**Kick-off: two-axis manual stage with a piezo stage on top**

Optics labs need to set a small optic by hand, then trim it from the controller without touching the table. We want a compact crossed linear stage, one axis driven by a micrometer head, carrying a small piezo linear stage.

**Coarse stage**
- At least 13 mm of travel on each axis. The driven axis reads to 0.001 mm and has no backlash.
- The second axis ships without a drive. It must take a customer's push-type actuator with a 9.5 h6 stem. Our own head uses the same stem.
- 67 N centred load on the carriage.
- It survives 0.3 N m at the thimble against a stop.
- It bolts to a metric optical table: M6 on a 25 mm grid. At least two M6 threads 25 mm apart stay usable on the carriage.

**Piezo stage**
- At least 12 mm of travel at 0.5 mm/s or more.
- It pushes 2 N, and holds 3 N with the power off.
- It takes optics on four M3 holes in a 20 mm square, or on one central M4.
- Our controller gives 0 to 40 V in any waveform up to 2 kHz, through a four-pin mini-DIN plug. It needs a signal before either end of travel.

**Whole product**
- Optic face at most 45 mm above the table; mass under 500 g.
- Dry laboratory air, 10 to 35 °C, wiped with alcohol.
- Play must be adjustable or recoverable in service.

Volume is 400 a year. This is a premium instrument: precision comes before price, but tooling must suit that volume.

We have mills, lathes, grinders and an assembly room. Outside suppliers cover castings, extrusions, mouldings, sheet metal, springs, technical ceramics, spark erosion, heat treatment, plating and circuit boards.

## Design

## Design decisions

**1. The loads that set sizes.** The hard case is 0.3 N m at the thimble. On an M6 x 0.5 screw with friction of 0.15, that gives 2 x 0.3 / (0.00568 x 0.202), about 520 N at the tip. The piezo loads are small, but its stroke is the problem. A 5 mm stack that grows 5 µm at 150 V grows about 1.3 µm at 40 V, and we need 12 mm.

**2. One saddle for both coarse axes.** Two complete stages bolted together are the obvious layout. The joint would need a sunk M4 head and its thread, at least 8 mm, where a shared saddle needs a 1.4 mm web. That puts the optic face above 45 mm. I use one 60 mm square saddle with crossed channels. The base rail runs in the lower one and the carriage in the upper. The coarse stage is 25.4 mm high, and the piezo stage adds 13.1 mm.

**3. Balls on hardened rods.** A dovetail is cheaper, but 67 N at a friction of 0.15 drags with 10 N, about all that a light return spring gives. Balls remove that drag. Ground steel rails would be heavy, so 2 mm hardened rods lie in milled grooves in aluminium 6061-T6. Each 3.5 mm ball touches four rods, with seven balls a row.

A 1:50 taper gib backs one pair of rods in each slide. Its M3 screw moves 0.5 mm a turn, so the races close by 0.01 mm. A second screw limits the gib, drives it back and locks it. The aim is about 100 N a row, or 10 N at each ball contact. A 67 N load changes this by 3 N with the slides centred and about 6 N at the ends of travel, so no contact opens at 20 °C. At 35 °C the aluminium outgrows some 14 mm of steel across each slide by about 0.0025 mm, which eases the preload; what is left must be worked out before release.

**4. The head pushes, a spring pulls.** A spindle captive at both ends would drive both ways, but a customer's actuator can only push. Both axes therefore have a tension spring, in a slot beside the drive axis. The carriage spring pulls with about 6 to 11 N and keeps the tip seated.

The tip is a ground R6 crown on a hardened roller. At 520 N the contact pressure is about 3.3 GPa, under the 4.2 GPa that dents. The carriage stops where a 5.2 mm wide boss on the saddle meets the end of its lane. The flat contact is 4.2 x 1 mm, so 520 N gives 124 MPa, against a yield of about 276 MPa. Greased threads at a friction of 0.10 would give about 730 N: 3.7 GPa and 174 MPa, still under both limits.

**5. Reading and play in the head.** Fifty thimble divisions on a 0.5 mm pitch give 0.01 mm. A ten-part vernier on the sleeve gives 0.001 mm. The barrel's nut is slit into four fingers, and a brass ring with a cone closes them as the thread wears.

**6. Twelve millimetres from a 1.3 µm stack.** A flexure amplifier would need a ratio of about 9,000. A small motor and screw would add gears and backlash. I choose stick-slip: the stack grows slowly and a friction pad carries the platform; it shrinks fast and the pad slips back. Reversing the sawtooth reverses the motion. Unpowered, the pad is the brake.

A coil spring presses the pad with about 20 N. At a friction of 0.19, that holds 3.8 N. Pad and track are alumina, for wear.

**7. A steel yoke round the stack.** Fast reversal would pull the ceramic in tension. The yoke window is 0.04 mm shorter than the stack, and its two bowed straps squeeze with about 90 N, or 15 MPa on 3 x 2 mm. Their stiffness is 90 / 0.04 = 2,250 N/mm, a few per cent of the stack's, so little stroke is lost. A 0.35 mm leaf lets the yoke swing toward the track yet is stiff along the travel.

**8. Piezo guides without an adjuster.** A gib would widen a 25.4 mm platform. Rail and platform have ground 90° vees in hardened stainless 420. Each pair is measured and gets the 2 mm ball gauge that is 3 µm over, for about 45 N a row. The pad's 20 N takes about 10 N from one row, which stays loaded.

**9. Ends of travel.** A 2 mm lug on the rail runs in a 15.5 mm slot in the platform, which gives 13.5 mm. A magnet behind the track is meant to hold a reed switch, which isn't in the model yet, shut over about 12.3 mm, so that it opens about 0.6 mm before either stop.

## Making 400 a year

- **Base, saddle, carriage, cover:** milled from 6061-T6 and anodised, with no casting tools. Paired grooves are cut in one set-up; inside corners are round. The holes for the thrust rollers are end-milled flat.
- **Barrel, sleeve, thimble, cap:** turned from 11SMnPb30 and satin chromed. Stem, bush seat and nut are cut in line.
- **Spindle and gibs:** O1, hardened, then ground; they need grinding stock.
- **Adjusting ring, guide bush, spring posts:** turned from brass, phosphor bronze and stainless 303.
- **Piezo base and platform:** milled and hardened, races wire-cut and ground; the vees are open at the ends.
- **Motor frame:** drilled and hardened, then wire-cut, so its outline goes straight through.
- **Cages, backing strips, end plates:** cut from sheet.
- **Pad and track:** fired alumina, lapped on the running faces.
- **Bought:** rods, balls, pins, thrust rollers, screws, ferrules, stack, magnet and moulded plug. Springs are coiled and the board etched to order.

## Order of assembly

1. Press pins and posts into base, saddle and carriage; bond the thrust rollers.
2. Lay the rods in the base, put in its spring slack, and set the saddle on it.
3. Slide in the caged balls, outer rods and strip. Press the last pins, fit the gib and set its screws. Hook up the spring.
4. Fit the carriage in the same way.
5. Build the head and clamp it by its stem.
6. Bond magnet and track to the platform. Roll in the gauged balls and close the ends.
7. Open the yoke by squeezing its bows; bond in stack and pad.
8. Screw the motor down over the board with its pad on the track, then seat the coil spring. The leaf stays unbent.
9. Thread, crimp and solder the leads; fit the cover.
10. Tack the piezo stage to the carriage with epoxy.

## Check against the brief

| Target | Verdict |
|---|---|
| Coarse travel 13 mm, both axes | Met: 15 mm between stops |
| Reading 0.001 mm | Met by the vernier |
| No backlash | To be tested; the spring loads the tip throughout |
| 67 N on the carriage | To be tested; holds if the preload reaches 100 N a row and enough of it remains at 35 °C |
| 0.3 N m at a stop | To be tested: tip and boss hold, but only clamp friction keeps the stem from sliding under 520 to 730 N, so the grip of the M2.5 clamp screw must first be calculated. The thrust roller stands on the flat bottom of its hole, where 520 N on about 6.2 mm² is 84 MPa; in a drilled cone it would bear only on its rim, which would sink into the aluminium |
| 9.5 h6 stem, both axes | Holders met: split bores of 9.5 mm. Our own stem is drawn at 9.49 mm, under the h6 limit of 9.491 mm, and must be enlarged |
| Table fixing | Met: four 6.6 mm holes, 25 x 75 mm apart |
| Two M6 threads on the carriage | Met: the front pair, 25 mm apart, stays clear |
| Piezo travel 12 mm | Met: 13.5 mm between stops |
| 0.5 mm/s | To be tested; needs 0.25 µm a step of the 1.3 µm available |
| Push 2 N, hold 3 N | To be tested; 3.8 N estimated |
| Optic holes | Met: four M3 in a 20 mm square and a central M4, whose screw may enter 3 mm at most |
| Controller plug and drive | Met: four-pin plug, 40 V on a 150 V stack |
| End signal | Not met yet; the reed switch is not yet chosen or drawn. Before release, one that fits under the cover must be added, and its opening points tested beside the magnetic steel of platform and yoke |
| Height 45 mm | Met: 38.5 mm |
| Mass 500 g | Met: about 400 g |
| Dry air, 10 to 35 °C, alcohol | To be tested |
| Play recoverable | Met: gibs, ring and ball gauges |
| Price | Not costed |

I accept some weak spots. The tracks are unsealed. The cross axis has no lock and rests on its stop until an actuator is fitted. The piezo stage covers one carriage thread, and its platform sweeps over another. Taking up play in the piezo slide means new balls, and removing that stage means cutting its epoxy.

design.py (build123d, millimetres) builds the pieces and their assembly, and ends with product, the parts list, where each made piece names the folder of its shop programs. Its other words: bodies: what moves as one, the first standing still; joins: how the copies of a body hold; joints: a tree, each at 0 in the pose drawn; flexible: thin and springy; stops: copies that meet at the end of a range; couples: gears, screws, belts and cables; followers: pushed along until they touch; springs: their two ends; order: each copy with the way it comes from, and how far; show: about six seconds of the product at work; stands: false if it is held, hung or bolted down; mounted: what a wall, door or bench holds; comes_out: pulls right out; planet: wheels on a carrier; in_place: wound, tied or threaded where it sits; carries: the load of its use; yearly: how many are made in a year; spec: the ratings, loads, sizes and flows of such a product; harnesses: wires and cables with their ends, holds and runs, cut to length. Part 1 of 2:

FILE: design.py
"""Stick-slip piezo stage on a crossed ball stage with a micrometer head."""
from math import cos, pi, radians, sin, sqrt, tan

from build123d import *


UP = (Align.CENTER, Align.CENTER, Align.MIN)
DOWN = (Align.CENTER, Align.CENTER, Align.MAX)
PRESS, BOND = 0.02, 0.05  # interference of a ground press fit, play of a bonded seat

# Both ball slides are alike: each runs along its own y, and z counts from the micrometer's axis toward its slider.
AXIS_Z = 12.7
STROKE = 7.5  # each way from the middle
BASE_AT, CARRIAGE_AT = -STROKE, 2.5
SIDE, SADDLE_TOP, WEB, CHANNEL, CORNER, EDGE = 60, 11.7, 0.7, 40.6, 0.7, 0.25
SLIDER_W, SLIDER_FACE = 39, 1.5
END = SIDE / 2
RACE_X, RACE_Z, GROOVE_H = (CHANNEL + SLIDER_W) / 4, 6.5, 6
ROD_D, ROD_L, BALL_D, BALLS, BALL_PITCH = 2, 54, 3.5, 7, 6
ROD_DZ = (GROOVE_H - ROD_D) / 2
ROD_DX = sqrt(((BALL_D + ROD_D) / 2) ** 2 - ROD_DZ**2)
GROOVE_IN, GROOVE_OUT = RACE_X - ROD_DX - ROD_D / 2, RACE_X + ROD_DX + ROD_D / 2
CAGE, POCKET_PLAY = (42, 5.4, 0.5), 0.2
STRIP = (ROD_L, 5.7, 0.5)  # backs the two preloaded rods
GIB_FACE = GROOVE_OUT + STRIP[2]
GIB_SLOT, GIB_MOUTH, PRELOAD_X = 2.2, 25.9, -24.9
# The taper gib lies between two set screws: the front one tightens the races by 0.01 a turn, to about 100 N a row,
# and the rear one limits that, eases them again and locks the gib
GIB_L, GIB_H, GIB_TAPER, PRELOAD_L, PRELOAD_DEPTH = 42, 2, 1 / 50, 5, 15.5
GIB_BED = 23.5  # the groove leaves the strip room to go back
GIB_THICK = GIB_MOUTH - (END - GIB_L / 2) * GIB_TAPER - GIB_FACE
PIN_D, PIN_L, PIN_Y, PIN_DEPTH, PIN_SINK = 1.5, 10, 28, 10.1, 2.2
SLIDER_PINS = [(s * (RACE_X - ROD_DX), y) for y in (-PIN_Y, PIN_Y) for s in (-1, 1)]
SADDLE_PINS = [(x, y) for y in (-PIN_Y, PIN_Y) for x in (-RACE_X - ROD_DX - STRIP[2], RACE_X + ROD_DX)]
BOSS_W, BOSS_TOP = 5.2, 2.5
BOSS_NOSE, BOSS_R = 22, 0.5  # its flat nose is the stop face
PAD_D, PAD_L = 3.5, 5  # the pad stands on the flat bottom of its hole
LANE_X, LANE_FLOOR, LANE_R = 4.1, 6.1, 2
LANE_END = BOSS_NOSE - STROKE  # the boss stops here
SPRING_X, SPRING_Z, SPRING_SLOT, SPRING_D, SPRING_WIRE = 6.5, 3.4, 4.8, 3.6, 0.5
POST_D, POST_NECK, POST_GROOVE, POST_HEAD = 2.5, 1.4, 1, 1.4
LOWER_POST_Y, UPPER_POST_Y = -25.5, -28  # the lower one stands further in, so that its spring stays clear of the table screw's head
SLIDER_POST_Y, POST_IN, POST_DEPTH, SPRING_FREE = 26, 4, 4.6, 37
SPRING_TENSION = 2  # newtons, wound into the closed coils
POST_HOOK, HOOK_REACH = SPRING_Z - WEB, (POST_NECK + SPRING_WIRE) / 2
SADDLE_SPRING_L = BASE_AT + SLIDER_POST_Y - LOWER_POST_Y + 2 * HOOK_REACH
CARRIAGE_SPRING_L = CARRIAGE_AT + SLIDER_POST_Y - UPPER_POST_Y + 2 * HOOK_REACH
NAME_PLATE, NAME_Z = (55, 7.8, 0.3), 7.1

# Micrometer holders, for a 9.5 h6 stem
HOLDER_Y, HOLDER_END, HOLDER_W, HOLDER_TOP, STEM_D = END + STROKE, 53, 14, 10.3, 9.5
CLAMP_Y, CLAMP_Z, CLAMP_SEAT, CLAMP_BORE, CLAMP_CLEAR = 49.8, 7.3, 4.4, 4.8, 2.7
BASE_SLIT, ARM_SLIT, SAW_D, SAW_Y, SAW_Z = 1.5, 0.8, 25, 45.3, 16.7
BORE_DEPTH = HOLDER_END - HOLDER_Y + 0.6
# Base and carriage: four holes each for M6, on the 25 mm grid of a metric optical table, and a fifth at the carriage's front, off the grid; the ears take bare ISO 4762 heads
GRID, EAR_HOLE, EAR_END, EAR_R = 25, 6.6, 44, 2
EAR_FACE = RACE_Z + GROOVE_H / 2
EAR_HOLES = [(i * GRID / 2, j * 1.5 * GRID) for i in (-1, 1) for j in (-1, 1)]
TONGUE_W, TONGUE_END, TONGUE_R, TONGUE_CORNER = 14.8, 39.3, 6, 1
SCALLOP_R, SCALLOP_DEPTH, RELIEF_W, RELIEF_DEPTH = 17.5, 3.7, 12.6, 0.5
SCALLOP_Y = SCALLOP_DEPTH - EAR_END - SCALLOP_R
TOP_HOLES = [(i * GRID / 2, j * GRID / 2) for i in (-1, 1) for j in (-1, 1)] + [(0, -GRID)]
TOP_SINK, DIMPLE, DIMPLE_D = 6.7, (GRID / 2, -GRID), 3.4

# Micrometer head, 25 mm range; each piece runs along its own z, away from the tip
PITCH, RANGE, READING, DIVISIONS = 0.5, 25, 15, 50
BARREL_Y, STEM_L, STEM_PLAY, NECK_L, NECK_D = 42, 19, 0.01, 1.5, 8.8
SLEEVE_D, SLEEVE_L, SLEEVE_MOUTH, SCALE_ZERO = 13, 32, 9.6, 5.5
SEAT_D, SLEEVE_LIP = 11, 1  # the sleeve's lip stops on the shoulder of its seat
BARREL_L, BARREL_BORE, NUT_FROM, NUT_SLIT, NUT_SLIT_L = 58.5, 6.8, 43, 0.5, 13
SEAT_END, RING_FROM, RING_TO = 44, 50, 55
RING_THREAD, NOSE_L, NOSE_D, RING_D, RING_L, RING_FLATS = 9, 2, (8.2, 7.4), 12, 6.5, (11, 3)
BUSH_D, BUSH_L, GUIDE_D = 7, 10, 5
SPINDLE_D, SCREW_D, PLAIN_L, SPINDLE_L = GUIDE_D - 0.03, 6, 42, 90.5
TIP_R = 6  # the hard crown bears the 520 N of a firm run into the stop, at 3.3 GPa
TIP_SAG = TIP_R - sqrt(TIP_R**2 - SPINDLE_D**2 / 4)
CONE_L, CONE_D, CONE_TAPER, END_HOLE = 4.5, 5.3, 1 / 10, 10
THIMBLE_D, THIMBLE_L, THIMBLE_BORE, LIP_D, BEVEL_L, KNURL_D, KNURL_L = 15, 39.5, 13.2, 13.7, 2.6, 15.5, 16.5
CAP_D, CAP_L, CAP_R, CAP_SEAT = 14.6, 5.5, 0.8, 2.5
SLEEVE_Y = BARREL_Y + STEM_L
THIMBLE_Y = SLEEVE_Y + SCALE_ZERO + READING
HUB_FROM = END + SPINDLE_L - CONE_L - THIMBLE_Y
HUB_D = (CONE_D - PRESS, CONE_D - PRESS - (THIMBLE_L - HUB_FROM) * CONE_TAPER)
KNURL_TEETH, KNURL_ROWS, KNURL_DEPTH, KNURL_ANGLE = 36, 8, 0.22, 120
TICK_DEPTH, TICK_ANGLE, TICK_ARC, SHORT_TICK, LONG_TICK = 0.08, 60, 14, 2, 3.2
SHORT_LINE = [(LIP_D, 0), (LIP_D + (THIMBLE_D - LIP_D) * SHORT_TICK / BEVEL_L, SHORT_TICK)]
LONG_LINE = [(LIP_D, 0), (THIMBLE_D, BEVEL_L), (THIMBLE_D, LONG_TICK)]
VERNIER_FROM, VERNIER = 4, [-(8 + 0.9 * i) * 360 / DIVISIONS for i in range(11)]

# Piezo stage: it runs along x; the origin is under the middle of its rail
PIEZO_AT, PIEZO_STROKE, PLATFORM_AT = (-6.5, 20, 2 * AXIS_Z), 6.75, -2.5
PIEZO_W, PIEZO_H, SOLE_T, SHELF_Y, SHELF_Z = 25.4, 13.1, 1, (-21.5, -13.6), 2.8
RAIL_W, RAIL_TOP, FOOT_W, FOOT_TOP = 11.1, 9.8, 13.4, 3
FOOT_SLOPE = (FOOT_W - RAIL_W) / 2
SHEET, SHEET_R, SHEET_HOLE = 0.3, 0.4, 1.8
PLATFORM_L, SPAN_W, SPAN_TOP, LEG_Z, LEG_CHAMFER = PIEZO_W - 2 * SHEET, 12.1, 10.3, 3.7, 1.4
PATTERN, SOLE_HOLE, CORNER_DEPTH, ROOT_R = 20, 2.4, 4.2, 0.5
VEE_Y, VEE_Z = (RAIL_W + SPAN_W) / 4, 7
SMALL_D, SMALL_BALLS, SMALL_PITCH, SMALL_CAGE = 2, 5, 3.5, (17.6, 3.6, SHEET)
# Each rail and platform are measured as a pair, and get the gauge of ball that is 3 um over their races: about 45 N a row.
# The gauges take up 0.028 either way on the span of the vees. The balls roll in through a ramp at one end
RACE_D, RAMP_DEPTH, RAMP_ANGLE = SMALL_D - 0.003, 0.1, 6
VEE = RACE_D / sqrt(2)
RAIL_SCREWS, LEG_SCREWS, SMALL_DEPTH = [(-2.8, 5.3), (2.8, 5.3)], [(-8.8, VEE_Z), (8.8, VEE_Z)], 4.2
STOP_Y, STOP_D, STOP_OUT, STOP_SLOT, STOP_ROOF = 3.7, 2, 1.3, 2.5, 11.5  # a lug on the rail runs in a closed slot
# The magnet faces the reed switch through the track, and holds it shut over 12.3 mm, to 0.6 mm before either stop.
# The end of its pocket and the retainer locate it
TRACK, MAGNET, MAGNET_POCKET, MAGNET_BED = (24, 0.5, 3), (10, 1, 2), 10.5, 0.2
MAGNET_X = (PLATFORM_L - MAGNET[0]) / 2
TRACK_SEAT = TRACK[1] - PIEZO_W / 2
BOARD_T = 0.8
MOTOR_Y, MOTOR_Z = -21.1, SHELF_Z + BOARD_T
# Motor, board and cover: y counts from the motor's front, z from the board's top
MOTOR_X, MOTOR_H = (-11.2, 9.2), 3
MOTOR_SCREWS, MOTOR_HOLE, SPINE, SEAT_DEPTH = [(-8.8, 2.6), (7.4, 2.6)], 1.8, 1.4, 0.4
ANCHOR_X, BLOCK_X, BLOCK_Y, HINGE_Y, HINGE_T, WIRE_R = -7, 5.6, 4.2, 3.5, 0.35, 0.2
YOKE_LIFT = 0.2  # the yoke swings clear of the board
STACK, STACK_X, STACK_Y, STACK_Z = (5, 3, 2), -2.3, 5, (MOTOR_H + YOKE_LIFT) / 2
# The yoke is shorter than the stack, which its two bowed straps keep under 90 N (15 MPa)
SQUEEZE, YOKE_END, STRAP_GAP, STRAP_T, STRAP_L, BOW, BOW_FOOT, BOW_TOP = 0.04, 1.2, 0.45, 0.3, 5.8, 0.8, 4, 2
HEEL_X, TOE_X = (STACK_X + s * (STACK[0] / 2 + YOKE_END) for s in (-1, 1))
COIL_D, COIL_WIRE, COIL_SEAT, COIL_FREE = 3, 0.55, 3.6, 6.3  # presses the pad with 20 N
SHOE_BACK, SHOE_FACE, SHOE_LIP = 5.7, 7.9, 0.4
SHOE_X, COIL_L = TOE_X + COIL_SEAT / 2, SHOE_BACK - SPINE + SEAT_DEPTH
BUTTON_D, BUTTON_H, CROWN_R = 2, 1.2, 20
BUTTON_Y = -PIEZO_W / 2 - MOTOR_Y - BUTTON_H
COVER, COVER_WALL, COVER_CHAMFER, COVER_R, WINDOW_PLAY = (25, 8.1, 8.6), 1, 0.9, 1.5, 0.1
COVER_SCREWS, COVER_TAPPED, HEAD_BORE, HEAD_DEPTH = [(-10.8, 5.6), (10.8, 2)], 4.6, 2.6, 0.9  # from below
LEAD_D, LEAD_HOLES = 1.7, [(4.5, 6), (5.8, 2.5)]
JACKET_ENDS, JACKET_L, CORE_L = [(1, 4.5, 6), (0, 6.3, 4.7)], (9.6, 11), (12, 10)  # inside the cover
# A ferrule is crimped on each jacket; its flange takes a pull on the inside of the cover's end wall
FERRULE_D, FERRULE_BORE, FERRULE_L, FLANGE_D, FLANGE_T = 2, 1.6, 3, 2.6, 0.2

# Four-pin mini-DIN plug, along z from where the leads enter
RELIEF_L, RELIEF_D, GRIP_D, GRIP_L, COLLAR_D, COLLAR_L = 11, (8, 10), 14, 20, 11.5, 5.5
SHELL_D, SHELL_L, SHELL_T = 9, 7, 0.3
PLUG_PINS = [(-2.5, -1), (2.5, -1), (-1.5, 1.9), (1.5, 1.9)]
PLUG = Plane((91.6, -9.5, 13), x_dir=(21.5, 37, 0), z_dir=(37, -21.5, -8))
HANK = Plane((60.5, -29.5, 18.5), x_dir=(2, 1, 0), z_dir=(1, -2, 4))
HANK_R, LAY, TIE_ANGLES, TIE_W, TIE_T = 21, 3.5, (54, 210), 3.5, 0.3


def block(xs, ys, zs):
    """A box between two values on each axis."""
    low, high = zip(*map(sorted, (xs, ys, zs)))
    return Pos(low) * Solid.make_box(*(Vector(high) - Vector(low)))


def turned(*points):
    """A solid of revolution about z from (diameter, z) points."""
    with BuildPart() as p:
        with BuildSketch(Plane.XZ):
            Polygon(*[(d / 2, z) for d, z in points], align=None)
        revolve(axis=Axis.Z)
    return p.part


def tube(outer, inner, length):
    with BuildPart() as p:
        Cylinder(outer / 2, length, align=UP)
        Hole(inner / 2)
    return p.part


def plate(length, width, thickness):
    with BuildPart() as p:
        Box(length, width, thickness, align=UP)
    return p.part


def race_groove(*xs):
    return block(xs, (-END, END), (RACE_Z - GROOVE_H / 2, RACE_Z + GROOVE_H / 2))


def holder():
    """Split clamp, before it is slit."""
    with BuildPart() as p:
        with BuildSketch(Plane.XZ.offset(-HOLDER_END)):
            Circle(HOLDER_W / 2)
            Rectangle(HOLDER_W, HOLDER_TOP, align=(Align.CENTER, Align.MIN))
        extrude(amount=HOLDER_END - HOLDER_Y)
    return p.part


def holder_holes():
    """Stem bore, and counterbore, clearance and thread for the M2.5 clamp screw."""
    with BuildPart() as p:
        with Locations(Plane.XZ.offset(-HOLDER_END)):
            Cylinder(STEM_D / 2, BORE_DEPTH, align=UP)
        for d, reach in ((CLAMP_BORE, -CLAMP_SEAT), (CLAMP_CLEAR, 0), (2.5, HOLDER_W / 2)):
            with Locations(Plane((-HOLDER_W / 2, CLAMP_Y, CLAMP_Z), z_dir=(1, 0, 0))):
                Cylinder(d / 2, reach + HOLDER_W / 2, align=UP)
    return p.part


def lane(y0, y1):
    """Pocket in which a thrust boss of the saddle runs; it is open to the spring slot."""
    with BuildPart() as p:
        add(block((-LANE_X, SPRING_X), (y0, y1), (SLIDER_FACE, LANE_FLOOR)))
        fillet(p.edges().filter_by(Axis.Z).group_by(Axis.X)[0], LANE_R)
    return p.part


def slider():
    """The rail that base and carriage have in common."""
    with BuildPart() as p:
        add(block((-SLIDER_W / 2, SLIDER_W / 2), (-END, END), (SLIDER_FACE, AXIS_Z)))
        add([race_groove(s * GROOVE_IN, s * RACE_X) for s in (-1, 1)], mode=Mode.SUBTRACT)
        with Locations((SPRING_X, 0, 0)):
            Box(SPRING_SLOT, SIDE, LANE_FLOOR, align=UP, mode=Mode.SUBTRACT)
        with Locations([Plane((x, y, SLIDER_FACE), z_dir=(0, 0, -1)) for x, y in SLIDER_PINS]):
            CounterSinkHole(PIN_D / 2, PIN_SINK / 2, PIN_DEPTH, 90)
        with Locations((SPRING_X, SLIDER_POST_Y, LANE_FLOOR)):
            Cylinder(POST_D / 2, POST_DEPTH, align=UP, mode=Mode.SUBTRACT)
    return p.part


def make_base():
    """Its z points down: the face at AXIS_Z lies on the table."""
    with BuildPart() as p:
        add(slider())
        with BuildSketch(Plane.XY.offset(EAR_FACE)):
            RectangleRounded(SLIDER_W, 2 * EAR_END, EAR_R)
            Rectangle(SLIDER_W, SIDE, mode=Mode.SUBTRACT)
            with Locations((0, SCALLOP_Y)):
                Circle(SCALLOP_R, mode=Mode.SUBTRACT)
            with Locations(EAR_HOLES):
                Circle(EAR_HOLE / 2, mode=Mode.SUBTRACT)
        extrude(amount=AXIS_Z - EAR_FACE)
        with BuildSketch(Plane.XY.offset(LANE_FLOOR)) as tongues:
            Rectangle(2 * GROOVE_IN, SIDE)
            Rectangle(TONGUE_W, TONGUE_END, align=(Align.CENTER, Align.MAX))
            Rectangle(HOLDER_W, EAR_END, align=(Align.CENTER, Align.MIN))
            fillet([v for v in tongues.vertices() if abs(abs(v.Y) - END) < 0.1 and abs(v.X) < TONGUE_W], TONGUE_R)
            fillet(tongues.vertices().group_by(Axis.Y)[0], TONGUE_CORNER)
            Rectangle(SLIDER_W, SIDE, mode=Mode.SUBTRACT)
        extrude(amount=EAR_FACE - LANE_FLOOR)
        add(holder(), rotation=(0, 180, 0))
        add(block((-HOLDER_W / 2, HOLDER_W / 2), (HOLDER_Y, EAR_END), (0, LANE_FLOOR)))
        add(holder_holes(), rotation=(0, 180, 0), mode=Mode.SUBTRACT)
        add(block((-BASE_SLIT / 2, BASE_SLIT / 2), (HOLDER_Y, HOLDER_END), (0, -HOLDER_TOP)), mode=Mode.SUBTRACT)
        add([lane(LANE_END, HOLDER_Y), lane(1 - LANE_END, -HOLDER_Y)], mode=Mode.SUBTRACT)
        with Locations((0, 0, AXIS_Z)):
            Box(RELIEF_W, 2 * EAR_END, RELIEF_DEPTH, align=DOWN, mode=Mode.SUBTRACT)
    return p.part


def make_carriage():
    with BuildPart() as p:
        add(slider())
        chamfer(p.edges().group_by(Axis.Z)[-1], EDGE)
        add(block((-HOLDER_W / 2, HOLDER_W / 2), (END, HOLDER_Y), (SLIDER_FACE, HOLDER_TOP)))
        add(holder())
        add(holder_holes(), mode=Mode.SUBTRACT)
        add(lane(LANE_END, END), mode=Mode.SUBTRACT)
        with BuildSketch(Plane.XY.offset(SLIDER_FACE)):  # the spindle passes under the arm
            with Locations((0, HOLDER_Y)):
                RectangleRounded(2 * LANE_X, HOLDER_Y - LANE_END, LANE_R, align=(Align.CENTER, Align.MAX))
            with Locations((SPRING_X - LANE_R, END)):
                RectangleRounded(SPRING_SLOT + 2 * LANE_R, SPRING_SLOT, LANE_R)
        extrude(amount=LANE_FLOOR - SLIDER_FACE, mode=Mode.SUBTRACT)
        with BuildSketch(Plane.YZ):
            SlotCenterPoint((HOLDER_END, SAW_Z), (SAW_Y, SAW_Z), SAW_D)
        extrude(amount=ARM_SLIT / 2, both=True, mode=Mode.SUBTRACT)
        with Locations([(x, y, AXIS_Z) for x, y in TOP_HOLES]):
            CounterSinkHole(6 / 2, TOP_SINK / 2, counter_sink_angle=90)
        with Locations((*DIMPLE, AXIS_Z)):
            Cone(0, DIMPLE_D / 2, DIMPLE_D / 2, align=DOWN, mode=Mode.SUBTRACT)
    return p.part


FLIP = Location(Plane((0, 0, 0), x_dir=(0, 1, 0), z_dir=(0, 0, -1)))  # turns the upper slide into the lower
PRELOAD_SEATS = [Plane((PRELOAD_X, s * END, RACE_Z), z_dir=(0, s, 0)).location for s in (-1, 1)]


def saddle_half(boss_turns):
    """One channel of the saddle, with a thrust boss at one end or at both."""
    with BuildPart() as p:
        Box(SIDE, SIDE, SADDLE_TOP, align=UP)
        chamfer(p.edges().filter_by(Axis.Z), CORNER)
        chamfer(p.edges().group_by(Axis.Z)[-1], EDGE)
        add(block((-CHANNEL / 2, CHANNEL / 2), (-END, END), (WEB, SADDLE_TOP)), mode=Mode.SUBTRACT)
        add(race_groove(-GIB_BED, GROOVE_OUT), mode=Mode.SUBTRACT)
        with BuildSketch(Plane.XY.offset(RACE_Z)):
            Polygon((-GIB_MOUTH, -END), (0, -END), (0, END), (SIDE * GIB_TAPER - GIB_MOUTH, END), align=None)
        extrude(amount=GIB_SLOT / 2, both=True, mode=Mode.SUBTRACT)
        with Locations(PRELOAD_SEATS):
            Hole(3 / 2, PRELOAD_DEPTH)
        with Locations([(x, y, SADDLE_TOP) for x, y in SADDLE_PINS]):
            CounterSinkHole(PIN_D / 2, PIN_SINK / 2, PIN_DEPTH, 90)
        with BuildSketch():
            with Locations([Rot(0, 0, turn) * Pos(0, END) for turn in boss_turns]):
                RectangleRounded(BOSS_W, 2 * (END - BOSS_NOSE), BOSS_R)
            Rectangle(SIDE, SIDE, mode=Mode.INTERSECT)
        extrude(amount=BOSS_TOP)
    return p.part


PAD_SEATS = [Plane(Vector(way) * END, z_dir=way) for way in ((1, 0, 0), (0, 1, 0), (-1, 0, 0))]


def make_saddle():
    with BuildPart() as p:
        add([saddle_half([0]), FLIP * saddle_half([0, 180])])
        with Locations(PAD_SEATS):
            Hole((PAD_D + BOND) / 2, PAD_L)
        with Locations(Pos(SPRING_X, UPPER_POST_Y, WEB), FLIP * Pos(SPRING_X, LOWER_POST_Y, WEB)):
            Hole(POST_D / 2, POST_DEPTH)
    return p.part


def cage(size, ball, count, pitch):
    with BuildPart() as p:
        Box(*size, align=UP)
        with GridLocations(pitch, 0, count, 1):
            Hole((ball + POCKET_PLAY) / 2)
    return p.part


def make_cage():
    return cage(CAGE, BALL_D, BALLS, BALL_PITCH)


def make_small_cage():
    return cage(SMALL_CAGE, SMALL_D, SMALL_BALLS, SMALL_PITCH)


def make_backing_strip():
    return plate(*STRIP)


def make_name_plate():
    return plate(*NAME_PLATE)


def make_gib():
    with BuildPart() as p:
        with BuildSketch():
            Polygon((0, 0), (0, GIB_L), (GIB_L * GIB_TAPER - GIB_THICK, GIB_L), (-GIB_THICK, 0), align=None)
        extrude(amount=GIB_H)
    return p.part


def make_spring_post():
    with BuildPart() as p:
        with Locations((0, 0, -POST_IN)):
            Cylinder((POST_D + PRESS) / 2, POST_IN + POST_HOOK + POST_HEAD, align=UP)
        chamfer(p.edges().sort_by(Axis.Z)[0], EDGE)
        with Locations((0, 0, POST_HOOK - POST_GROOVE / 2)):
            add(tube(2 * POST_D, POST_NECK, POST_GROOVE), mode=Mode.SUBTRACT)
    return p.part


def make_saddle_spring():
    return tube(SPRING_D, SPRING_D - 2 * SPRING_WIRE, SADDLE_SPRING_L)


def make_carriage_spring():
    return tube(SPRING_D, SPRING_D - 2 * SPRING_WIRE, CARRIAGE_SPRING_L)


def make_barrel():
    """Stem, sleeve seat and M6 x 0.5 nut. The adjusting ring runs on M9 x 0.5, and its cone closes the nut's four fingers."""
    stem, seat, shoulder, nose = STEM_D - STEM_PLAY, SEAT_D - BOND, STEM_L + SLEEVE_LIP, BARREL_L - NOSE_L
    with BuildPart() as p:
        add(turned((BUSH_D, 0), (stem - 2 * EDGE, 0), (stem, EDGE), (stem, STEM_L - NECK_L), (NECK_D, STEM_L - NECK_L),
                   (NECK_D, shoulder), (seat - 2 * EDGE, shoulder), (seat, shoulder + EDGE),
                   (seat, SEAT_END - 1), (SEAT_D - 0.5, SEAT_END), (NOSE_D[0], SEAT_END),
                   (NOSE_D[0], RING_FROM), (RING_THREAD, RING_FROM), (RING_THREAD, RING_TO),
                   (NOSE_D[0], RING_TO + 0.4), (NOSE_D[0], nose), (NOSE_D[1], BARREL_L), (SCREW_D, BARREL_L), (SCREW_D, NUT_FROM),
                   (BARREL_BORE, NUT_FROM), (BARREL_BORE, BUSH_L + 1), (BUSH_D, BUSH_L + 1)))
        with Locations((0, 0, BARREL_L)), PolarLocations(0, 2, angular_range=180):
            Box(NUT_SLIT, SEAT_D, NUT_SLIT_L, align=DOWN, mode=Mode.SUBTRACT)
    return p.part


def make_guide_bush():
    with BuildPart() as p:
        Cylinder((BUSH_D + PRESS) / 2, BUSH_L, align=UP)
        chamfer(p.edges().sort_by(Axis.Z)[-1], EDGE)
        Hole(GUIDE_D / 2)
    return p.part


def make_adjusting_ring():
    """Its flats take an 11 mm spanner."""
    cone, (across, height) = RING_L - NOSE_L, RING_FLATS
    with BuildPart() as p:
        add(turned((RING_THREAD, 0), (RING_D, 0), (RING_D, RING_L), (NOSE_D[1], RING_L), (NOSE_D[0], cone), (RING_THREAD, cone)))
        with Locations((0, 0, RING_L)), GridLocations(across + RING_D, 0, 2, 1):
            Box(RING_D, RING_D, height, align=DOWN, mode=Mode.SUBTRACT)
    return p.part


def make_spindle():
    """Crown, guide and M6 x 0.5 screw are hardened and ground."""
    cone, guide, crest, neck = SPINDLE_L - CONE_L, SPINDLE_D / 2, SCREW_D / 2, CONE_D / 2
    with BuildPart() as p:
        with BuildSketch(Plane.XZ):
            with BuildLine():
                side = Polyline((guide, TIP_SAG), (guide, PLAIN_L), (crest, PLAIN_L + crest - guide), (crest, cone - 1), (neck, cone - 0.6),
                                (neck, cone), (neck - CONE_L * CONE_TAPER / 2, SPINDLE_L), (0, SPINDLE_L), (0, 0))
                TangentArc(side @ 1, side @ 0, tangent=(1, 0))
            make_face()
        revolve(axis=Axis.Z)
        with Locations((0, 0, SPINDLE_L)):
            Hole(2.5 / 2, END_HOLE)
    return p.part


def tick_section(plane):
    """The engraver's vee, with the surface at the plane's origin and the air toward its x."""
    half = 2 * TICK_DEPTH * tan(radians(TICK_ANGLE / 2))
    return plane * Face(Wire.make_polygon([(-TICK_DEPTH, 0), (TICK_DEPTH, -half), (TICK_DEPTH, half)]))


def tick(start, end):
    """An engraved line between two (diameter, z) points."""
    a, b = (Vector(d / 2, 0, z) for d, z in (start, end))
    return Solid.extrude(tick_section(Plane(a, x_dir=(1, 0, 0), z_dir=(0, 0, 1))), b - a)


def make_sleeve():
    with BuildPart() as p:
        Cylinder(SLEEVE_D / 2, SLEEVE_L, align=UP)
        chamfer(p.edges().sort_by(Axis.Z)[0], EDGE)
        with Locations((0, 0, SLEEVE_L)):
            CounterBoreHole(SLEEVE_MOUTH / 2, SEAT_D / 2, SLEEVE_L - SLEEVE_LIP)
        add(tick((SLEEVE_D, VERNIER_FROM), (SLEEVE_D, SLEEVE_L)), mode=Mode.SUBTRACT)
        with Locations([Rot(0, 0, a) for a in VERNIER]):
            add(tick((SLEEVE_D, VERNIER_FROM), (SLEEVE_D, SLEEVE_L)), mode=Mode.SUBTRACT)
        mark = Solid.revolve(tick_section(Plane.XZ.shift_origin((SLEEVE_D / 2, 0, 0))), TICK_ARC, Axis.Z)
        # Millimetres lie on one side of the datum line, half millimetres on the other.
        with Locations([Pos(0, 0, SCALE_ZERO + i * PITCH) * Rot(0, 0, (i % 2 - 1) * TICK_ARC) for i in range(2 * RANGE + 1)]):
            add(mark, mode=Mode.SUBTRACT)
    return p.part


def diamond_knurl():
    """A round covered with pyramids: peaks and roots alternate like the squares of a chessboard."""
    def node(i, j):
        radius, angle = KNURL_D / 2 - KNURL_DEPTH + height * ((i + j + 1) % 2), i * pi / KNURL_TEETH
        return radius * cos(angle), radius * sin(angle), j * KNURL_L / (2 * KNURL_ROWS)

    around, rows = range(2 * KNURL_TEETH), 2 * KNURL_ROWS
    height = KNURL_L / rows / tan(radians(KNURL_ANGLE / 2))
    facets = [[node(i, j) for i in around] for j in (0, rows)]
    for i in around:
        for j in range(rows):
            a, b = (i, i + 1) if (i + j) % 2 else (i + 1, i)
            facets += [[node(a, j), node(b, j + 1), peak] for peak in (node(b, j), node(a, j + 1))]
    return Solid(Shell([Face(Wire.make_polygon(facet)) for facet in facets]))


def make_thimble():
    with BuildPart() as p:
        add(turned((0, 0), (LIP_D, 0), (THIMBLE_D, BEVEL_L), (THIMBLE_D, THIMBLE_L - KNURL_L), (0, THIMBLE_L - KNURL_L)))
        with Locations((0, 0, THIMBLE_L - KNURL_L)):
            add(diamond_knurl())
        Cylinder(KNURL_D / 2, THIMBLE_L, align=UP, mode=Mode.INTERSECT)
        add(turned((0, 0), (THIMBLE_BORE, 0), (THIMBLE_BORE, HUB_FROM), (HUB_D[0], HUB_FROM), (HUB_D[1], THIMBLE_L), (0, THIMBLE_L)), mode=Mode.SUBTRACT)
        with Locations([Rot(0, 0, i * 360 / DIVISIONS) for i in range(DIVISIONS) if i % 5]):
            add(tick(*SHORT_LINE), mode=Mode.SUBTRACT)
        with PolarLocations(0, DIVISIONS // 5):
            add(tick(*LONG_LINE[:2]), mode=Mode.SUBTRACT)
            add(tick(*LONG_LINE[1:]), mode=Mode.SUBTRACT)
    return p.part


def make_cap():
    with BuildPart() as p:
        Cylinder(CAP_D / 2, CAP_L, align=UP)
        fillet(p.edges().sort_by(Axis.Z)[-1], CAP_R)
        with Locations((0, 0, CAP_L)):
            CounterBoreHole(CLAMP_CLEAR / 2, CLAMP_BORE / 2, CAP_L - CAP_SEAT)
    return p.part


def mirrored(half):
    """A closed outline from its right half."""
    return half + [(-u, *rest) for u, *rest in reversed(half)]


RAIL = mirrored([(FOOT_W / 2, SHEET_R), (FOOT_W / 2, FOOT_TOP), (RAIL_W / 2, FOOT_TOP + FOOT_SLOPE), (RAIL_W / 2, RAIL_TOP)])
BRIDGE = mirrored([(SPAN_W / 2, SPAN_TOP), (SPAN_W / 2, LEG_Z + LEG_CHAMFER), (SPAN_W / 2 + LEG_CHAMFER, LEG_Z),
                   (PIEZO_W / 2, LEG_Z), (PIEZO_W / 2, PIEZO_H)])


def vees(length):
    """The two 90 degree ball races."""
    with BuildPart() as p:
        with Locations((0, -VEE_Y, VEE_Z), (0, VEE_Y, VEE_Z)):
            Box(length, RACE_D, RACE_D, rotation=(45, 0, 0))
        with BuildSketch(Plane.YZ.offset(length / 2)), Locations((-VEE_Y, VEE_Z), (VEE_Y, VEE_Z)):
            RegularPolygon(RACE_D / 2 + RAMP_DEPTH, 4, major_radius=False)
        extrude(amount=-SMALL_D, taper=RAMP_ANGLE)
    return p.part


def on_ends(length, places):
    """Planes that look out of both ends of a piece, at each (y, z)."""
    return [Plane((s * length / 2, y, z), x_dir=(0, s, 0), z_dir=(s, 0, 0)).location for s in (-1, 1) for y, z in places]


def make_piezo_base():
    half = PIEZO_W / 2
    with BuildPart() as p:
        add(block((-half, half), (SHELF_Y[0], half), (0, SOLE_T)))
        add(block((-half, half), SHELF_Y, (0, SHELF_Z)))
        with BuildSketch(Plane.YZ):
            Polygon(*RAIL, align=None)
        extrude(amount=half, both=True)
        fillet(p.edges().filter_by(Axis.X).group_by(Axis.Z)[1].sort_by(Axis.Y)[:-1], ROOT_R)
        add(vees(PIEZO_W), mode=Mode.SUBTRACT)
        with GridLocations(PATTERN, PATTERN, 2, 2):
            Hole(SOLE_HOLE / 2)
        with Locations(on_ends(PIEZO_W, RAIL_SCREWS)):
            Hole(1.6 / 2, SMALL_DEPTH)
        with Locations([(x, MOTOR_Y + y) for x, y in MOTOR_SCREWS]):
            Hole(1.6 / 2)
        with Locations([Plane((x, MOTOR_Y + y, 0), z_dir=(0, 0, -1)) for x, y in COVER_SCREWS]):
            CounterBoreHole(MOTOR_HOLE / 2, HEAD_BORE / 2, HEAD_DEPTH)
        with Locations((0, STOP_Y, RAIL_TOP)):
            Cylinder(STOP_D / 2, STOP_OUT, align=UP)
        fillet(p.edges(Select.LAST).filter_by(GeomType.CIRCLE).sort_by(Axis.Z)[0], ROOT_R)
    return p.part


def make_platform():
    half = PLATFORM_L / 2
    with BuildPart() as p:
        with BuildSketch(Plane.YZ) as section:
            Polygon(*BRIDGE, align=None)
            fillet(section.vertices().group_by(Axis.Y)[-2], ROOT_R)
            chamfer(section.vertices().group_by(Axis.Y)[-1], EDGE)
        extrude(amount=half, both=True)
        add(vees(PLATFORM_L), mode=Mode.SUBTRACT)
        with Locations((0, 0, PIEZO_H)):  # M4 in the middle, for screws that enter 3 at most; M3 on a 20 mm square
            CounterSinkHole(4 / 2, 4.3 / 2, counter_sink_angle=90)
            with GridLocations(PATTERN, PATTERN, 2, 2):
                CounterSinkHole(3 / 2, 3.2 / 2, CORNER_DEPTH, 90)
        with Locations(on_ends(PLATFORM_L, LEG_SCREWS)):
            Hole(1.6 / 2, SMALL_DEPTH)
        with BuildSketch(Plane.XY.offset(SPAN_TOP)), Locations((0, STOP_Y)):
            SlotOverall(2 * PIEZO_STROKE + STOP_D, STOP_SLOT)
        extrude(amount=STOP_ROOF - SPAN_TOP, mode=Mode.SUBTRACT)
        with Locations((0, -PIEZO_W / 2, LEG_Z)):
            Box(PLATFORM_L, 2 * TRACK[1], TRACK[2], align=UP, mode=Mode.SUBTRACT)
        with BuildSketch(Plane.XY.offset(LEG_Z)), Locations((half, TRACK_SEAT + MAGNET_BED)):
            SlotOverall(2 * MAGNET_POCKET, 2 * MAGNET[1])
        extrude(amount=MAGNET[2], mode=Mode.SUBTRACT)
    return p.part


def end_sheet(outline, holes):
    """Closes the ends of the races."""
    with BuildPart() as p:
        with BuildSketch() as s:
            Polygon(*outline, align=None)
            fillet(s.vertices(), SHEET_R)
            with Locations(holes):
                Circle(SHEET_HOLE / 2, mode=Mode.SUBTRACT)
        extrude(amount=SHEET)
    return p.part


def make_rail_plate():
    return end_sheet(RAIL, RAIL_SCREWS)


def make_retainer():
    return end_sheet(BRIDGE, LEG_SCREWS)


def strap(side, offset):
    """One edge of the yoke's front (-1) or rear (1) strap, anticlockwise about the stack."""
    bow = ((BOW_FOOT, 0), (BOW_TOP, BOW), (-BOW_TOP, BOW), (-BOW_FOOT, 0))
    return [(STACK_X + side * span / 2, STACK_Y + side * (offset + rise), WIRE_R) for span, rise in bow]


def motor_outline():
    """Two screw blocks on a spine. The yoke swings on a leaf hinge at its heel; its toe carries the shoe, with seats for pad and spring."""
    half, leaf0, leaf1 = STACK[1] / 2 + STRAP_GAP + STRAP_T, HINGE_Y - HINGE_T / 2, HINGE_Y + HINGE_T / 2
    root, seat, floor, lip = STACK_X + STRAP_L / 2, TOE_X + COIL_SEAT, SPINE - SEAT_DEPTH, SHOE_BACK - SEAT_DEPTH
    notch0, notch1 = (SHOE_X + s * (BUTTON_D + BOND) / 2 for s in (-1, 1))
    spine = [(MOTOR_X[0], 0), (MOTOR_X[1], 0), (MOTOR_X[1], BLOCK_Y), (BLOCK_X, BLOCK_Y), (BLOCK_X, SPINE, WIRE_R),
             (seat, SPINE), (seat, floor, WIRE_R), (TOE_X, floor, WIRE_R), (TOE_X, SPINE), (ANCHOR_X, SPINE, WIRE_R)]
    shoe = [(TOE_X, STACK_Y - half), (TOE_X, SHOE_BACK, WIRE_R), (seat, SHOE_BACK, WIRE_R), (seat, lip), (seat + SHOE_LIP, lip),
            (seat + SHOE_LIP, SHOE_BACK + SHOE_LIP), (notch1 + SHOE_LIP, SHOE_FACE), (notch1, SHOE_FACE), (notch1, BUTTON_Y, WIRE_R),
            (notch0, BUTTON_Y, WIRE_R), (notch0, SHOE_FACE), (root, SHOE_FACE), (root, STACK_Y + half, WIRE_R)]
    return [*spine, (ANCHOR_X, leaf0, WIRE_R), (HEEL_X, leaf0, WIRE_R), (HEEL_X, STACK_Y - half), *strap(-1, half), *shoe, *strap(1, half),
            (HEEL_X, STACK_Y + half), (HEEL_X, leaf1, WIRE_R), (ANCHOR_X, leaf1, WIRE_R), (ANCHOR_X, BLOCK_Y), (MOTOR_X[0], BLOCK_Y, COVER_R)]


def yoke_window():
    """The room for the stack, between two anvils."""
    anvil, edge, half, points = (STACK[0] - SQUEEZE) / 2, STACK[1] / 2, STACK[1] / 2 + STRAP_GAP, []
    corner = [(anvil, edge), (STRAP_L / 2, edge, WIRE_R), (STRAP_L / 2, half, WIRE_R)]
    for side in (-1, 1):
        first, last = ([(STACK_X + end * x, STACK_Y + side * y, *radius) for x, y, *radius in corner] for end in (side, -side))
        points += first + strap(side, half) + last[::-1]
    return points


def rounded(outline):
    """A face from (x, y[, corner radius]) points."""
    with BuildSketch() as s:
        Polygon(*[point[:2] for point in outline], align=None)
        for x, y, radius in (point for point in outline if len(point) == 3):
            fillet(s.vertices().sort_by_distance((x, y, 0))[0], radius)
    return s.sketch


def make_motor_frame():
    with BuildPart() as p:
        extrude(rounded(motor_outline()) - rounded(yoke_window()), MOTOR_H)
        with BuildSketch(), Locations((ANCHOR_X, SPINE)):
            RectangleRounded(BLOCK_X - ANCHOR_X, 2 * STACK_Y, COVER_R, align=Align.MIN)
        extrude(amount=YOKE_LIFT, mode=Mode.SUBTRACT)
        with Locations(MOTOR_SCREWS):
            Hole(MOTOR_HOLE / 2)
    return p.part


def make_friction_pad(stock=0):
    """A button with a lapped spherical crown, which touches the middle of the track however it leans."""
    with BuildPart() as p:
        Cylinder(BUTTON_D / 2, 2 * BUTTON_H, align=UP)
        chamfer(p.edges().sort_by(Axis.Z)[0], WIRE_R)
        with Locations((0, 0, BUTTON_H + stock)):
            Sphere(CROWN_R, align=DOWN, mode=Mode.INTERSECT)
    return p.part


def make_friction_track():
    return plate(*TRACK)


def make_pad_spring():
    return tube(COIL_D, COIL_D - 2 * COIL_WIRE, COIL_L)


def make_board():
    with BuildPart() as p:
        add(block((-PIEZO_W / 2, PIEZO_W / 2), [y - MOTOR_Y for y in SHELF_Y], (0, BOARD_T)))
        with Locations(MOTOR_SCREWS + COVER_SCREWS):
            Hole(MOTOR_HOLE / 2)
    return p.part


WINDOW = (MOTOR_X[0] - WINDOW_PLAY, MOTOR_X[1] + WINDOW_PLAY)
# The cover is hollow between two thick ends, and open toward the platform
HOLLOW = [(-WINDOW[1], COVER[1] + 2), (-WINDOW[1], BLOCK_Y + WINDOW_PLAY), (WINDOW[0], BLOCK_Y + WINDOW_PLAY, COVER_R),
          (WINDOW[0], COVER_WALL, COVER_R), (WINDOW[1], COVER_WALL, COVER_R), (WINDOW[1], COVER[1] + 2)]


def make_cover():
    length, _, height = COVER
    with BuildPart() as p:
        Box(*COVER, align=(Align.CENTER, Align.MIN, Align.MIN))
        chamfer(p.edges().group_by(Axis.Z)[-1].sort_by(Axis.Y)[0], COVER_CHAMFER)
        chamfer(p.edges().group_by(Axis.Z)[-1].filter_by(Axis.Y), EDGE)
        extrude(rounded(HOLLOW), height - COVER_WALL, mode=Mode.SUBTRACT)
        add(block(WINDOW, (0, COVER_WALL + COVER_R), (0, MOTOR_H + WINDOW_PLAY)), mode=Mode.SUBTRACT)
        with Locations(Plane.YZ.offset(length / 2)), Locations(LEAD_HOLES):
            Hole((FERRULE_D + BOND) / 2, length / 2 - WINDOW[1])
        with Locations(COVER_SCREWS):
            Cylinder(1.6 / 2, COVER_TAPPED, align=UP, mode=Mode.SUBTRACT)
    return p.part


# Bought parts
def pin(d, length):
    with BuildPart() as p:
        Cylinder(d / 2, length, align=UP)
        chamfer(p.edges().filter_by(GeomType.CIRCLE), d / 10)
    return p.part


def ball(d):
    with BuildPart() as p:
        Sphere(d / 2)
    return p.part


def screw(d, length, head_d, head_h, key, rounding):
    with BuildPart() as p:
        Cylinder(d / 2, length, align=DOWN)
        chamfer(p.edges().sort_by(Axis.Z)[0], 0.12 * d)
        if head_h:
            Cylinder(head_d / 2, head_h, align=UP)
            fillet(p.edges().sort_by(Axis.Z)[-1], rounding)
        with BuildSketch(Plane.XY.offset(head_h)):
            RegularPolygon(key / 2, 6, major_radius=False)
        extrude(amount=-0.65 * key, mode=Mode.SUBTRACT)
    return p.part


def make_ferrule():
    with BuildPart() as p:
        Cylinder(FERRULE_D / 2, FERRULE_L - FLANGE_T, align=UP)
        Cylinder(FLANGE_D / 2, FLANGE_T, align=DOWN)
        Hole(FERRULE_BORE / 2)
    return p.part


def make_plug_body():
    with BuildPart() as p:
        with BuildSketch(Plane.XY.offset(RELIEF_L)):
            Circle(GRIP_D / 2)
            RectangleRounded(GRIP_D, GRIP_D / 2 - 0.5, 1.5, align=(Align.CENTER, Align.MAX))
            Rectangle(GRIP_D, 2, align=(Align.CENTER, Align.MAX))
        extrude(amount=GRIP_L)
        fillet(p.edges().group_by(Axis.Z)[0], 1.2)
        fillet(p.edges().group_by(Axis.Z)[-1], 0.5)
        Cone(RELIEF_D[0] / 2, RELIEF_D[1] / 2, RELIEF_L, align=UP)
        with BuildSketch(*[Plane.XY.offset(2.4 + 2.6 * i) for i in range(3)]):  # strain relief ribs
            Circle(GRIP_D / 2)
            Circle(RELIEF_D[0] / 2 - 1.2, mode=Mode.SUBTRACT)
            Rectangle(GRIP_D, 1.2, mode=Mode.SUBTRACT)
        extrude(amount=1.1, mode=Mode.SUBTRACT)
        with Locations((0, 0, RELIEF_L + GRIP_L)):
            Cylinder(COLLAR_D / 2, COLLAR_L, align=UP)
        fillet(p.edges().sort_by(Axis.Z)[-1], 0.5)
    return p.part


def make_plug_shell():
    with BuildPart() as p:
        add(tube(SHELL_D, SHELL_D - 2 * SHELL_T, SHELL_L))
        with Locations((0, 0, SHELL_L)), PolarLocations(SHELL_D / 2, 3, 90):  # three keying dents
            Cylinder(0.7 + SHELL_T, 4, align=DOWN)
            Cylinder(0.7, 4 - SHELL_T, align=DOWN, mode=Mode.SUBTRACT)
        Cylinder(SHELL_D / 2, SHELL_L, align=UP, mode=Mode.INTERSECT)
        with BuildSketch(*[Plane.YZ.rotated((0, 0, a)).offset(SHELL_D / 2) for a in (35, 145)]), Locations((0, SHELL_L / 2)):
            SlotOverall(2.6, 1.4, rotation=90)  # two oval dimples
        extrude(amount=-SHELL_T / 2, mode=Mode.SUBTRACT)
        Cylinder(SHELL_D / 2, 1, align=UP)
        with Locations(PLUG_PINS):
            Cylinder(0.3, SHELL_L - 1, align=UP)
        with Locations((0, -2)):
            Box(2, 1.2, SHELL_L - 0.5, align=UP)
    return p.part


def make_twist_tie():
    """A flat band, drawn tight round the coil, with its ends twisted."""
    with BuildPart() as p:
        with BuildSketch():
            RectangleRounded(3 * LAY + 2 * TIE_T, 2 * LAY + 2 * TIE_T, LAY / 2 + TIE_T)
            with GridLocations(LAY, LAY, 3, 2):
                Circle(LEAD_D, mode=Mode.SUBTRACT)
        extrude(amount=TIE_W / 2, both=True)
        start = Plane((LAY, LAY + 1.2, 0), z_dir=(-1, 0, 0))
        with BuildSketch(start, mode=Mode.PRIVATE) as ends:
            SlotOverall(2.3, 1.2)
        add(Solid.extrude_linear_with_rotation(ends.sketch.face(), start.origin, start.z_dir * 3.5 * LAY, 720))
    return p.part


# Places
UPPER = Pos(0, 0, AXIS_Z)
LOWER = UPPER * FLIP
SLIDES = [(LOWER, BASE_AT), (UPPER, CARRIAGE_AT)]
ALONG_Y = Location(Plane((0, 0, 0), x_dir=(0, 0, 1), z_dir=(0, 1, 0)))
ON_EDGE = Location(Plane.YZ)
LOWER_HOOK = LOWER * Pos(SPRING_X, LOWER_POST_Y - HOOK_REACH, SPRING_Z) * Rot(-90, 0, 0)
UPPER_HOOK = UPPER * Pos(SPRING_X, UPPER_POST_Y - HOOK_REACH, SPRING_Z) * Rot(-90, 0, 0)
PIEZO = Pos(PIEZO_AT)
PLATFORM = PIEZO * Pos(PLATFORM_AT, 0, 0)
MOTOR = PIEZO * Pos(0, MOTOR_Y, MOTOR_Z)
FERRULES = [MOTOR * Plane((WINDOW[1], y, z), z_dir=(1, 0, 0)).location for y, z in LEAD_HOLES]
TIES = [HANK.location * Rot(0, 0, a) * Pos(HANK_R, 0) * Rot(90, 0, turn) for a, turn in zip(TIE_ANGLES, (180, 0))]


def on_axis(y):
    return Pos(0, y, AXIS_Z) * ALONG_Y


def row(count, pitch):
    return [(i - (count - 1) / 2) * pitch for i in range(count)]


def point(place, *xyz):
    return list((place * Pos(*xyz)).position)


def copies(name, first, count=1):
    return [f"{name}-{first + i}" for i in range(count)]

if __name__ == "__main__":
    rod, end_pin, pad, big_ball, small_ball = pin(ROD_D, ROD_L), pin(PIN_D, PIN_L), pin(PAD_D, PAD_L), ball(BALL_D), ball(SMALL_D)
    cap_screw, set_screw = screw(2.5, 10, 4.5, 2.5, 2, 0.25), screw(3, PRELOAD_L, 0, 0, 1.5, 0)
    plate_screw, cover_screw = (screw(1.6, length, 2.4, 0.7, 0.9, 0.55) for length in (3, 6))
    motor_screw, ferrule = screw(1.6, 6, 3, 1.6, 1.5, 0.16), make_ferrule()
    post, gib, strip, big_cage, name_plate = make_spring_post(), make_gib(), make_backing_strip(), make_cage(), make_name_plate()
    small_cage, rail_plate, retainer, tie = make_small_cage(), make_rail_plate(), make_retainer(), make_twist_tie()
    assembly = Compound(children=[
        LOWER * Pos(0, BASE_AT) * make_base(),  # Base-1
        UPPER * make_saddle(),  # Saddle-1
        UPPER * Pos(0, CARRIAGE_AT) * make_carriage(),  # Carriage-1
        *[f * Pos(s * x, y - ROD_L / 2, RACE_Z + dz) * ALONG_Y * rod for f, at in SLIDES
          for x, y in ((RACE_X - ROD_DX, at), (RACE_X + ROD_DX, 0)) for s in (-1, 1) for dz in (-ROD_DZ, ROD_DZ)],  # Race rod
        *[f * Pos(x, y + dy, z) * end_pin for f, at in SLIDES
          for pins, dy, z in ((SLIDER_PINS, at, SLIDER_FACE), (SADDLE_PINS, 0, SADDLE_TOP - PIN_L)) for x, y in pins],  # End pin
        *[f * Pos(s * RACE_X, at / 2 + y, RACE_Z) * big_ball for f, at in SLIDES for s in (-1, 1) for y in row(BALLS, BALL_PITCH)],  # Ball
        *[f * Pos(s * RACE_X - CAGE[2] / 2, at / 2, RACE_Z) * ON_EDGE * big_cage for f, at in SLIDES for s in (-1, 1)],  # Cage
        *[f * Pos(-GIB_FACE, 0, RACE_Z) * ON_EDGE * strip for f, _ in SLIDES],  # Backing strip
        *[f * Pos(-GIB_FACE, -GIB_L / 2, RACE_Z - GIB_H / 2) * gib for f, _ in SLIDES],  # Gib
        *[f * seat * Pos(0, 0, GIB_L / 2 + PRELOAD_L - END) * set_screw for f, _ in SLIDES for seat in PRELOAD_SEATS],  # Preload screw
        *[f * Pos(SPRING_X, y, z) * Rot(turn, 0, 0) * post for (f, at), saddle_y in zip(SLIDES, (LOWER_POST_Y, UPPER_POST_Y))
          for y, z, turn in ((at + SLIDER_POST_Y, LANE_FLOOR, 180), (saddle_y, WEB, 0))],  # Spring post
        LOWER_HOOK * make_saddle_spring(),  # Saddle spring-1
        UPPER_HOOK * make_carriage_spring(),  # Carriage spring-1
        *[UPPER * seat.location * Pos(0, 0, -PAD_L) * pad for seat in PAD_SEATS[:2]],  # Thrust pad
        *[f * Pos(-END - NAME_PLATE[2], 0, NAME_Z) * ON_EDGE * name_plate for f, _ in SLIDES],  # Name plate
        *[f * Pos(0, at) * Rot(0, turn, 0) * Pos(-CLAMP_SEAT, CLAMP_Y, CLAMP_Z) * Rot(0, -90, 0) * cap_screw
          for (f, at), turn in zip(SLIDES, (180, 0))],  # Clamp screw
        on_axis(BARREL_Y) * make_barrel(),  # Barrel-1
        on_axis(BARREL_Y) * make_guide_bush(),  # Guide bush-1
        on_axis(SLEEVE_Y) * make_sleeve(),  # Sleeve-1
        on_axis(BARREL_Y + BARREL_L - RING_L) * make_adjusting_ring(),  # Adjusting ring-1
        on_axis(END) * make_spindle(),  # Spindle-1
        on_axis(THIMBLE_Y) * make_thimble(),  # Thimble-1
        on_axis(THIMBLE_Y + THIMBLE_L) * make_cap(),  # Cap-1
        on_axis(THIMBLE_Y + THIMBLE_L + CAP_SEAT) * cap_screw,  # Cap screw-1
        PIEZO * make_piezo_base(),  # Piezo base-1
        PLATFORM * make_platform(),  # Platform-1
        *[PIEZO * Pos(PLATFORM_AT / 2 + x, s * VEE_Y, VEE_Z) * small_ball for s in (-1, 1) for x in row(SMALL_BALLS, SMALL_PITCH)],  # Small ball
        *[PIEZO * Pos(PLATFORM_AT / 2, s * VEE_Y + SHEET / 2, VEE_Z) * Rot(90, 0, 0) * small_cage for s in (-1, 1)],  # Small cage
        *[PIEZO * end * rail_plate for end in on_ends(PIEZO_W, [(0, 0)])],  # Rail plate
        *[PLATFORM * end * retainer for end in on_ends(PLATFORM_L, [(0, 0)])],  # Retainer
        *[PIEZO * place * plate_screw for place in on_ends(PIEZO_W + 2 * SHEET, RAIL_SCREWS)],  # Plate screw
        *[PLATFORM * place * plate_screw for place in on_ends(PIEZO_W, LEG_SCREWS)],  # Plate screw
        PLATFORM * Pos(0, (TRACK[1] - PIEZO_W) / 2, LEG_Z) * make_friction_track(),  # Friction track-1
        PLATFORM * Pos(MAGNET_X, TRACK_SEAT + MAGNET[1] / 2, LEG_Z) * plate(*MAGNET),  # Limit magnet-1
        MOTOR * Pos(0, 0, -BOARD_T) * make_board(),  # Board-1
        MOTOR * make_motor_frame(),  # Motor frame-1
        *[MOTOR * Pos(x, y, MOTOR_H) * motor_screw for x, y in MOTOR_SCREWS],  # Motor screw
        MOTOR * Pos(STACK_X, STACK_Y, STACK_Z - STACK[2] / 2) * plate(*STACK),  # Piezo stack-1
        MOTOR * Pos(SHOE_X, BUTTON_Y, STACK_Z) * ALONG_Y * make_friction_pad(),  # Friction pad-1
        MOTOR * Pos(SHOE_X, SPINE - SEAT_DEPTH, STACK_Z) * ALONG_Y * make_pad_spring(),  # Pad spring-1
        MOTOR * make_cover(),  # Cover-1
        *[PIEZO * Pos(x, MOTOR_Y + y, HEAD_DEPTH) * Rot(180, 0, 0) * cover_screw for x, y in COVER_SCREWS],  # Cover screw
        *[place * ferrule for place in FERRULES],  # Ferrule
        PLUG.location * make_plug_body(),  # Plug body-1
        PLUG.location * Pos(0, 0, RELIEF_L + GRIP_L + COLLAR_L) * make_plug_shell(),  # Plug shell-1
        *[place * tie for place in TIES],  # Twist tie
    ])


def made(material, finish, *names, **more):
    return {name: {"folder": name.lower().replace(" ", "_"), "material": material, "finish": finish, **more} for name in names}


def thread(male, d, z0, z1, pitch=PITCH):
    return {"male": male, "d": d, "pitch": pitch, "from": [0, 0, z0], "to": [0, 0, z1]}


X, Y, Z = Vector(1, 0, 0), Vector(0, 1, 0), Vector(0, 0, 1)


def put(names, way=None, travel=30):
    step = {"put": [names] if isinstance(names, str) else names}
    return step | ({"from": way, "travel": travel} if way is not None else {})


def dress_slider(k, across, up):
    """End pins, rods and spring post of the base (0) or the carriage (1)."""
    return [put(copies("End pin", 8 * k + 1, 4), -up), put(copies("Race rod", 8 * k + 1, 2), -across),
            put(copies("Race rod", 8 * k + 3, 2), across), put(f"Spring post-{2 * k + 1}", -up)]


def ball_row(cage_name, ball_name, n, count, across, path):
    """Balls are stuck in their cage with grease, and go in with it."""
    name = f"{cage_name}-{n + 1}"
    return [{"group": f"filled {name}", "steps": [put(name), put(copies(ball_name, n * count + 1, count), across)]},
            {"put": [f"@filled {name}"], "path": path}]


def load_slide(k, across, along, up):
    """The caged balls go in through the saddle's empty grooves; rods, strip, pins and gib follow."""
    rows = [step for n, s in ((2 * k, -1), (2 * k + 1, 1)) for step in ball_row("Cage", "Ball", n, BALLS, across, [across * s * 0.8, along * -80])]
    return rows + [put(copies("Race rod", 8 * k + 5, 4), -along, 85), put(f"Backing strip-{k + 1}", -along, 85),
                   put(copies("End pin", 8 * k + 5, 2), up), put(f"Gib-{k + 1}", -along, 85),
                   put(f"Preload screw-{2 * k + 2}", along), put(f"Preload screw-{2 * k + 1}", -along)]


def slide(name, on, moves, at, axis, stroke, now, **more):
    return {"name": name, "type": "slide", "on": on, "moves": moves, "at": at, "axis": axis, "range": [-stroke - now, stroke - now], **more}


SLIDE_JOINTS = [
    # Its holder is empty: a hand pushes it, and its spring takes it back to the stop.
    slide("cross", "base", "saddle", point(LOWER, 0, 0, RACE_Z), -X, STROKE, BASE_AT),
    slide("feed", "saddle", "carriage", point(UPPER, 0, 0, RACE_Z), Y, STROKE, CARRIAGE_AT),
    slide("piezo", "carriage", "platform", point(PIEZO, 0, 0, VEE_Z), X, PIEZO_STROKE, PLATFORM_AT, holds_by=["Friction pad-1", "Friction track-1"]),
]
